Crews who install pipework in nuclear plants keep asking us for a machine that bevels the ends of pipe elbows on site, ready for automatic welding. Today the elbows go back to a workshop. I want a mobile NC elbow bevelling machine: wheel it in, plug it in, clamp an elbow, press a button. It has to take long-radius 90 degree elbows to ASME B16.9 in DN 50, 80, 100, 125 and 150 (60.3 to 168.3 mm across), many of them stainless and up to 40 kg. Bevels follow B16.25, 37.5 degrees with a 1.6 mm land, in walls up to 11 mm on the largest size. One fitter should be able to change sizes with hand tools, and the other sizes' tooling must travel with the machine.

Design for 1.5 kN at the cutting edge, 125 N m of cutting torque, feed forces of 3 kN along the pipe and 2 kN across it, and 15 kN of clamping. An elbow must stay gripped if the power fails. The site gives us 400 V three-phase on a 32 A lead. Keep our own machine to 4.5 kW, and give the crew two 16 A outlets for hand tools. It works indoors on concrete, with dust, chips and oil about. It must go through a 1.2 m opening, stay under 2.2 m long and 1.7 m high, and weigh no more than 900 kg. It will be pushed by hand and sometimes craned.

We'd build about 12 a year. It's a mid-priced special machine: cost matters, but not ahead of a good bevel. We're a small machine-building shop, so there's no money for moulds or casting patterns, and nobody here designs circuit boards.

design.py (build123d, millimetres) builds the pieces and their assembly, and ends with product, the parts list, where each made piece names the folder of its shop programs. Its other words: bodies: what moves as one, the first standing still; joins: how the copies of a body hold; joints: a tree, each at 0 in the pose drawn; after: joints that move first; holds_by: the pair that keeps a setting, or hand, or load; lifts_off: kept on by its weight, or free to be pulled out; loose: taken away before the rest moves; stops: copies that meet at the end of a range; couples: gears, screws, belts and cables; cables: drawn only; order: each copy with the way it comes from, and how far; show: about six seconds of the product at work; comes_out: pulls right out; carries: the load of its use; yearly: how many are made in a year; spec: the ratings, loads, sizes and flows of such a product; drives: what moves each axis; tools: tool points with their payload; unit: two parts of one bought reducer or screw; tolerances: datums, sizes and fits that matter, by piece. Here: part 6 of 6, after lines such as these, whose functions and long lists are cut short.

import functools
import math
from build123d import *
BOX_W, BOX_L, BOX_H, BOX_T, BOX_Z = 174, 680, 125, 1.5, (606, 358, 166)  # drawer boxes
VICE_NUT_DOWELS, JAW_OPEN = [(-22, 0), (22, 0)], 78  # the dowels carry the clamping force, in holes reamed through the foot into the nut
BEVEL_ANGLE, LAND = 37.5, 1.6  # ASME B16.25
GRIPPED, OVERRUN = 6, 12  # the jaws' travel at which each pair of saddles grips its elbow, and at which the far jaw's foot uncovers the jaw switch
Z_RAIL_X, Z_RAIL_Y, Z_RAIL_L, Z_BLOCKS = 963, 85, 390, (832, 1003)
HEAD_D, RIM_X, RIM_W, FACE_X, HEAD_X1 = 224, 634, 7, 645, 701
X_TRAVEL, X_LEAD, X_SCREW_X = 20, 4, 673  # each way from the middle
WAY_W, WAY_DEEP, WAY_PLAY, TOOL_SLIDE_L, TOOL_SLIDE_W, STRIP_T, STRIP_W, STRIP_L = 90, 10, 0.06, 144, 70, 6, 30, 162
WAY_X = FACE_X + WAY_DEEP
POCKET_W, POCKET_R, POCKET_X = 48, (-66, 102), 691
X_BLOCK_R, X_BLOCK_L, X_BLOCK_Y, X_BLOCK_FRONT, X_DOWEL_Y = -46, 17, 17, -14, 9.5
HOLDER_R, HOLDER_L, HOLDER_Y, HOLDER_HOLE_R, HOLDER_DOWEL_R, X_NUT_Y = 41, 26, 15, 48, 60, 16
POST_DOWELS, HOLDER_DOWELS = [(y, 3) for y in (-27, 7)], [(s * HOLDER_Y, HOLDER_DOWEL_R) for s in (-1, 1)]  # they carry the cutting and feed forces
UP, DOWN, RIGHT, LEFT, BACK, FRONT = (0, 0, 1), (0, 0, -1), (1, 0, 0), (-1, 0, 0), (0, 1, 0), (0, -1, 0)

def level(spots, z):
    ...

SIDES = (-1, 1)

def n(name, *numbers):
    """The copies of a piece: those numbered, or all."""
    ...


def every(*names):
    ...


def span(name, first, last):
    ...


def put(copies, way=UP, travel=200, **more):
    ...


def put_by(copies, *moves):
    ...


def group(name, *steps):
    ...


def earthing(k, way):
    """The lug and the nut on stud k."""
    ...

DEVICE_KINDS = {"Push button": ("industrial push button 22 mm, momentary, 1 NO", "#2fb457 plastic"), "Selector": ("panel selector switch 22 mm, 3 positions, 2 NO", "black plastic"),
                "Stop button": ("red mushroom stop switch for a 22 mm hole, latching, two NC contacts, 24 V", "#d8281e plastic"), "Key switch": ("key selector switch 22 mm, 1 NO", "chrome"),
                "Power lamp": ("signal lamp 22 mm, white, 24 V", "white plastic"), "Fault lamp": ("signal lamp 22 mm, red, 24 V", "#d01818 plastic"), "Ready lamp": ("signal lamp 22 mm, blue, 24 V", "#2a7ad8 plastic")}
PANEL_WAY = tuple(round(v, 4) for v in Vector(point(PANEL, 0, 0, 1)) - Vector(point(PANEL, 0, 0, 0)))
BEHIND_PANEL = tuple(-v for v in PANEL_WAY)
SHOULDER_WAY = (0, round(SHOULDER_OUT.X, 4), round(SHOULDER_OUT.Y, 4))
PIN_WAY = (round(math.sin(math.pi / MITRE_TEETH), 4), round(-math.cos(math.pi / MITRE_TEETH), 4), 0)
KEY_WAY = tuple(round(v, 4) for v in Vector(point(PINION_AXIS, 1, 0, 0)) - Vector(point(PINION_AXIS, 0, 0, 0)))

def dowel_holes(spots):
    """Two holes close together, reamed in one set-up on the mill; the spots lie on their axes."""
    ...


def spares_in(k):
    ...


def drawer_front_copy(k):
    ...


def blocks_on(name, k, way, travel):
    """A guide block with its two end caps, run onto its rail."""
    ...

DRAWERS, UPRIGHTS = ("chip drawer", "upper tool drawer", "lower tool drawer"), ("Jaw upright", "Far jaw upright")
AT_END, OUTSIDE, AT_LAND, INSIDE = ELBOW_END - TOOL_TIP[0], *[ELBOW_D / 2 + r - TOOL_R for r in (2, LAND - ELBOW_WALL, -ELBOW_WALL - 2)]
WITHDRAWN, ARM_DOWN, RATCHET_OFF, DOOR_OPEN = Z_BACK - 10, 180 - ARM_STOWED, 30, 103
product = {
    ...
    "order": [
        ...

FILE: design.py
        group("axial screw", every("Axial screw", "Axial nut"), put(n("Nut bracket"), LEFT, 150), put(n("Axial nut screw"), RIGHT, 600), put(n("End block"), RIGHT, 400),
              *[put(n("Axial bearing inner", k) + n("Axial bearing outer", k), RIGHT, 400) for k in (1, 2)], put(n("Axial collar"), RIGHT, 400), put(n("Axial lock nut"), RIGHT, 400),
              put(n("Torque tube"), RIGHT, 400), *[put_by(n("Tube screw", k, k + 1), (-60, 0, 0), (0, 100 * (k - 2), 0)) for k in (1, 3)], put(n("Axial key")),
              put(every("Worm gearbox", "Axial motor", "Worm output", "Worm sleeve"), RIGHT), put(n("Gearbox screw"), LEFT, 60)),
        group("cover", n("Gear cover"), put(n("Front seal"), RIGHT)), group("rear cap", n("Rear cap"), put(n("Rear seal"), LEFT)),
        group("spindle", n("Spindle"), put(n("Nose dowel"), LEFT), put(["@cover"], RIGHT, 400), put(n("Wheel key"), UP, 250), put(n("Spindle wheel"), RIGHT, 400), put(n("Wheel spacer"), RIGHT, 400), put(n("Bearing cone", 1), RIGHT, 400)),
        group("feed shaft", n("Feed shaft"), put(n("Feed bearing inner", 1) + n("Feed bearing outer", 1), LEFT), put(n("Feed circlip", 1), LEFT), put(n("Mitre gear", 1), LEFT), put(n("Mitre pin", 1), BACK)),
        group("screw block", n("Screw block"), put(n("Radial bush"))),
        group("radial screw", every("Radial screw", "Radial nut"), put(n("Nut holder"), DOWN), put(n("Radial nut screw")), put(n("Mitre gear", 2), DOWN), put(n("Mitre pin", 2), PIN_WAY), put(n("Radial shim"), DOWN),
              put(n("Radial bearing inner", 2) + n("Radial bearing outer", 2), DOWN), put(["@screw block"], DOWN), put(n("Radial bearing inner", 1) + n("Radial bearing outer", 1), DOWN), put(n("Radial lock nut"), DOWN)),
        group("tool slide", n("Tool slide"), put(n("Way liner"), RIGHT), put(n("Slide dowel", 1, 2), LEFT), put(n("Slide dowel", 3, 4), RIGHT)),
        *[group(f"hood {k}", n("Chip hood", k), put(n("Felt wiper", k), RIGHT)) for k in (1, 2)],
        group("spindle drive", every("Spindle reducer", "Spindle motor", "Reducer shaft"), put(n("Pinion key"), KEY_WAY), put(n("Pinion"), LEFT), put(n("Pinion washer"), LEFT), put(n("Pinion screw"), LEFT)),
        group("headstock", n("Spindle box"), put(n("Cup spacer"), LEFT, 300), put(n("Bearing cup", 1), LEFT), put(n("Bearing cup", 2), RIGHT), put(n("Cup ring"), LEFT), put(n("Gear case"), LEFT), put(n("Case screw"), LEFT),
              put(n("Grease plug"), SHOULDER_WAY), put(n("Cover dowel"), LEFT),
              put(["@spindle"], LEFT, 400), put(n("Cover screw"), LEFT), put(n("Bearing cone", 2), RIGHT), put(n("Spindle nut"), RIGHT), put(n("Index switch"), BACK), put(n("Switch nut", 3), BACK),
              put(["@spindle drive"], RIGHT, 400), *[put_by(n("Reducer screw", *ks), (50, 0, 0), (0, 100 * s, 0)) for ks, s in (((1, 4), 1), ((2, 3), -1))], put(["@feed shaft"], LEFT, 450),
              put(n("Feed bearing inner", 2) + n("Feed bearing outer", 2), RIGHT), put(n("Feed circlip", 2), RIGHT), put(n("Feed coupling"), RIGHT), put(["@rear cap"], RIGHT), put(n("Cap screw"), RIGHT), put(n("Coupling housing"), RIGHT),
              put(every("Radial reducer", "Radial motor", "Radial reducer shaft"), RIGHT), put(n("Radial drive screw"), RIGHT, 350),
              put(n("Head"), LEFT), put(every("Head screw", "Block dowel"), LEFT), put(["@radial screw"], LEFT), put(n("Block screw"), LEFT), put(["@tool slide"], LEFT), put(n("Holder screw"), LEFT), put(n("Guide strip"), LEFT),
              put(["@hood 1"], LEFT), put(["@hood 2"], LEFT), put(n("Gib screw", 1, 2), FRONT), put(n("Gib screw", 3, 4), BACK), put(every("Strip screw", "Grease nipple"), LEFT),
              put(n("Tool post"), LEFT), put(n("Tool post screw"), LEFT), put(every("Cutting tool", "Carbide insert"), UP, 110), put(n("Tool screw"), BACK), put(n("Bridge screw"), LEFT)),
        group("portal", n("Portal"), put(n("Arm pin"), LEFT), put(n("Arm switch"), RIGHT), put(n("Switch nut", 2), RIGHT), put(n("Stop arm"), LEFT), put(n("Arm screw"), LEFT)),
        group("table", n("Bed"), put(n("Earth stud", 5), DOWN), *earthing(5, DOWN), put(every("Table dowel", "Base dowel", "Loom bush")), put(n("Chute side"), DOWN), put(n("Chute screw"), DOWN), put(n("Vice plate")), put(n("Table screw"), DOWN),
              put(every("Rest buffer", "Vice gland", "Jaw switch")), put(n("Switch nut", 1)),
              put(n("Vice rail")), put(n("Vice rail screw")), *[blocks_on("Vice block", k, FRONT if k < 5 else BACK, 450) for k in range(1, 9)], put(n("Jaw stop")), put(["@vice screw"]),
              put(["@front support"], FRONT), put(["@rear support"], BACK), put(span("Support screw", 1, 4), FRONT), put(span("Support screw", 5, 8), BACK),
              put(n("Thrust shaft washer", 2) + n("Thrust housing washer", 2), BACK), put(n("Vice lock nut"), BACK), put(n("Motor spacer"), BACK),
              put(n("Vice key")), put(every("Vice motor", "Vice motor output"), BACK), put(n("Vice motor screw"), BACK, 250),
              put(every("Ratchet socket", "Ratchet knob", "Ratchet lever", "Ratchet grip"), FRONT), put(["@jaw 1"]), put(["@jaw 2"], UP, 300), put(n("Vice nut dowel"), UP, 320), put(every("Jaw screw", "Vice nut screw"), UP, 320),
              *[put_by(copies, (0, inward * (3 - 2 * k), 0), (0, 0, 300)) for k in (1, 2) for copies, inward in ((n("Saddle", k), 30), (n("Saddle screw", 2 * k - 1, 2 * k), 95))],
              put(["@axial screw"]), put(n("End block screw")), put(n("Riser")), put(n("Rail plate")), put(n("Base screw")), put(n("Slide rail")), put(n("Slide rail screw")),
              *[put_by(n("Slide block", k) + n("Slide block caps", k), (1200 - Z_BLOCKS[(k - 1) % 2], 0, 0), (0, 0, 400)) for k in range(1, 5)],
              put(n("Limit switch")), put(n("Limit screw")), put(n("Slide plate")), put(every("Slide screw", "Bracket screw")), put(n("Box dowel")), put(["@headstock"], UP, 400), put(n("Box screw"), UP, 300),
              put(["@portal"], UP, 500), put(n("Portal screw"), DOWN)),
        put(["@table"], UP, 400), put(n("Bed bolt"), UP, 500), put(n("Lifting ring"), UP, 500),
        group("console", n("Console frame"), put(n("Panel ledge"), BEHIND_PANEL), put(n("Console case"), BEHIND_PANEL), put(n("Console rim"), PANEL_WAY), put(n("Console side rim"), PANEL_WAY),
              put(n("Earth stud", 6), PANEL_WAY), *earthing(6, PANEL_WAY)), put(["@console"]),
        *[put_by(n(name), (0, 0, 120), tuple(300 * v for v in PANEL_WAY)) for name in ("Clamp plate", "Console screw")],
        group("panel", n("Console panel"), put(every("Touch panel", "Touch screen"), PANEL_WAY), put(n("Screen screw"), BEHIND_PANEL), put(every(*DEVICE_KINDS), PANEL_WAY), put(every(*[name + " block" for name in DEVICE_KINDS]), BEHIND_PANEL)),
        put(["@panel"], PANEL_WAY), put(n("Panel screw"), PANEL_WAY),
        group("door", n("Door"), put(n("Upper hinge half"), BACK), put(n("Earth stud", 7), LEFT), *earthing(7, LEFT), put(n("Door seal"), LEFT), put(n("Air filter"), RIGHT), put(n("Fan"), LEFT), put(n("Fan screw"), RIGHT),
              put(n("Filter nut"), LEFT), put(n("Lock barrel"), RIGHT), put(n("Lock nut"), LEFT)),
        group("end panel", n("End panel"), put(n("Lower hinge half"), RIGHT), put(n("Earth stud", 4), LEFT), *earthing(4, LEFT), put(n("End seal tape"), LEFT), put_by(["@door"], (0, 0, 25), (150, 0, 0)), put(n("Lock plug"), LEFT)),
        put(["@end panel"], RIGHT), put(n("End panel screw"), RIGHT),
        put(n("Push handle"), RIGHT), put(n("Push handle screw"), RIGHT),
        *[step for k, name in enumerate(DRAWERS, 1) for step in (group(name, n("Drawer box", k), put(n("Drawer back", k), BACK), put([drawer_front_copy(k)], FRONT), put(n("Bow handle", k), FRONT), put_by(n("Handle screw", 2 * k - 1, 2 * k), (0, 60, 0), (0, 0, 200)),
                                                                       *[put([c]) for c in spares_in(k)]), put(["@" + name], FRONT, BOX_L + 20))],
        put_by(n("Stop screw"), (0, 0, 25), (0, 700, 0)), *[put_by(n("Stop nut", k, k + 2), (0, 0, -12), (25 * (3 - 2 * k), 0, 0), (0, 0, 48), (0, 700, 0)) for k in (1, 2)],

        put(n("Drawer magnet"), BACK, 300),  # glued against the shut drawer, over a 0.3 feeler
        group("rear panel", n("Rear panel"), put(n("Earth stud", 3), FRONT), *earthing(3, FRONT), put(n("Rear seal tape"), FRONT)), put(["@rear panel"], BACK, 300), put(n("Rear panel screw"), BACK, 300),
    ],
    "show": [
        {"move": {"axial feed": WITHDRAWN, "ratchet socket": RATCHET_OFF}, "seconds": 0.5},
        {"move": {"stop arm": ARM_DOWN, "vice": -JAW_OPEN + 8}, "seconds": 0.8},
        {"move": {"vice": GRIPPED, "radial feed": round(OUTSIDE, 1)}, "seconds": 0.8},
        {"move": {"stop arm": 0}, "seconds": 0.5},
        {"move": {"axial feed": round(AT_END - (OUTSIDE - AT_LAND) * math.tan(math.radians(BEVEL_ANGLE)), 1), "spindle": -360}, "seconds": 0.8},
        {"move": {"axial feed": round(AT_END, 1), "radial feed": round(AT_LAND, 1), "spindle": -1440}, "seconds": 1.5, "steady": True},
        {"move": {"radial feed": round(INSIDE, 1), "spindle": -1800}, "seconds": 0.5, "steady": True},
        {"move": {"axial feed": WITHDRAWN, "spindle": -2160}, "seconds": 0.7},
        {"move": {"vice": -40}, "seconds": 0.6},
    ],
    "tolerances": {
        # Each pair is lined up and screwed together bare, and its two dowel holes are drilled and reamed H7 through both; it then stays a pair. So does each jaw with its bought nut
        "together": [["Vice plate", "Bed"], ["Gear cover", "Gear case"], ["Slide plate", "Spindle box"], ["Rail plate", "Riser"], ["Riser", "Bed"], ["Rail plate", "Bed"]],
        "Head": dowel_holes([(s * X_DOWEL_Y, X_BLOCK_R + X_BLOCK_L / 2, POCKET_X - FACE_X + 3) for s in SIDES]),
        "Screw block": dowel_holes([(s * X_DOWEL_Y, POCKET_X - X_SCREW_X - 3, X_BLOCK_L / 2) for s in SIDES]),
        "Tool slide": dowel_holes(level(HOLDER_DOWELS, WAY_DEEP - 3)),
        "Nut holder": dowel_holes([(y, WAY_X - X_SCREW_X + 3, r - HOLDER_R) for y, r in HOLDER_DOWELS]),
    },
    "carries": [{"on": ["Saddle-1", "Saddle-2"], "newtons": 400}],
    "spec": {"grams": 900000, "volts": 400, "watts": 4500,
             "loads": [{"on": "Carbide insert-1", "newtons": 1500, "way": FRONT}, {"joint": "spindle", "newton_metres": 125},
                       {"joint": "vice", "newtons": 15000}, {"joint": "axial feed", "newtons": 3000}, {"joint": "radial feed", "newtons": 2000}]},
}
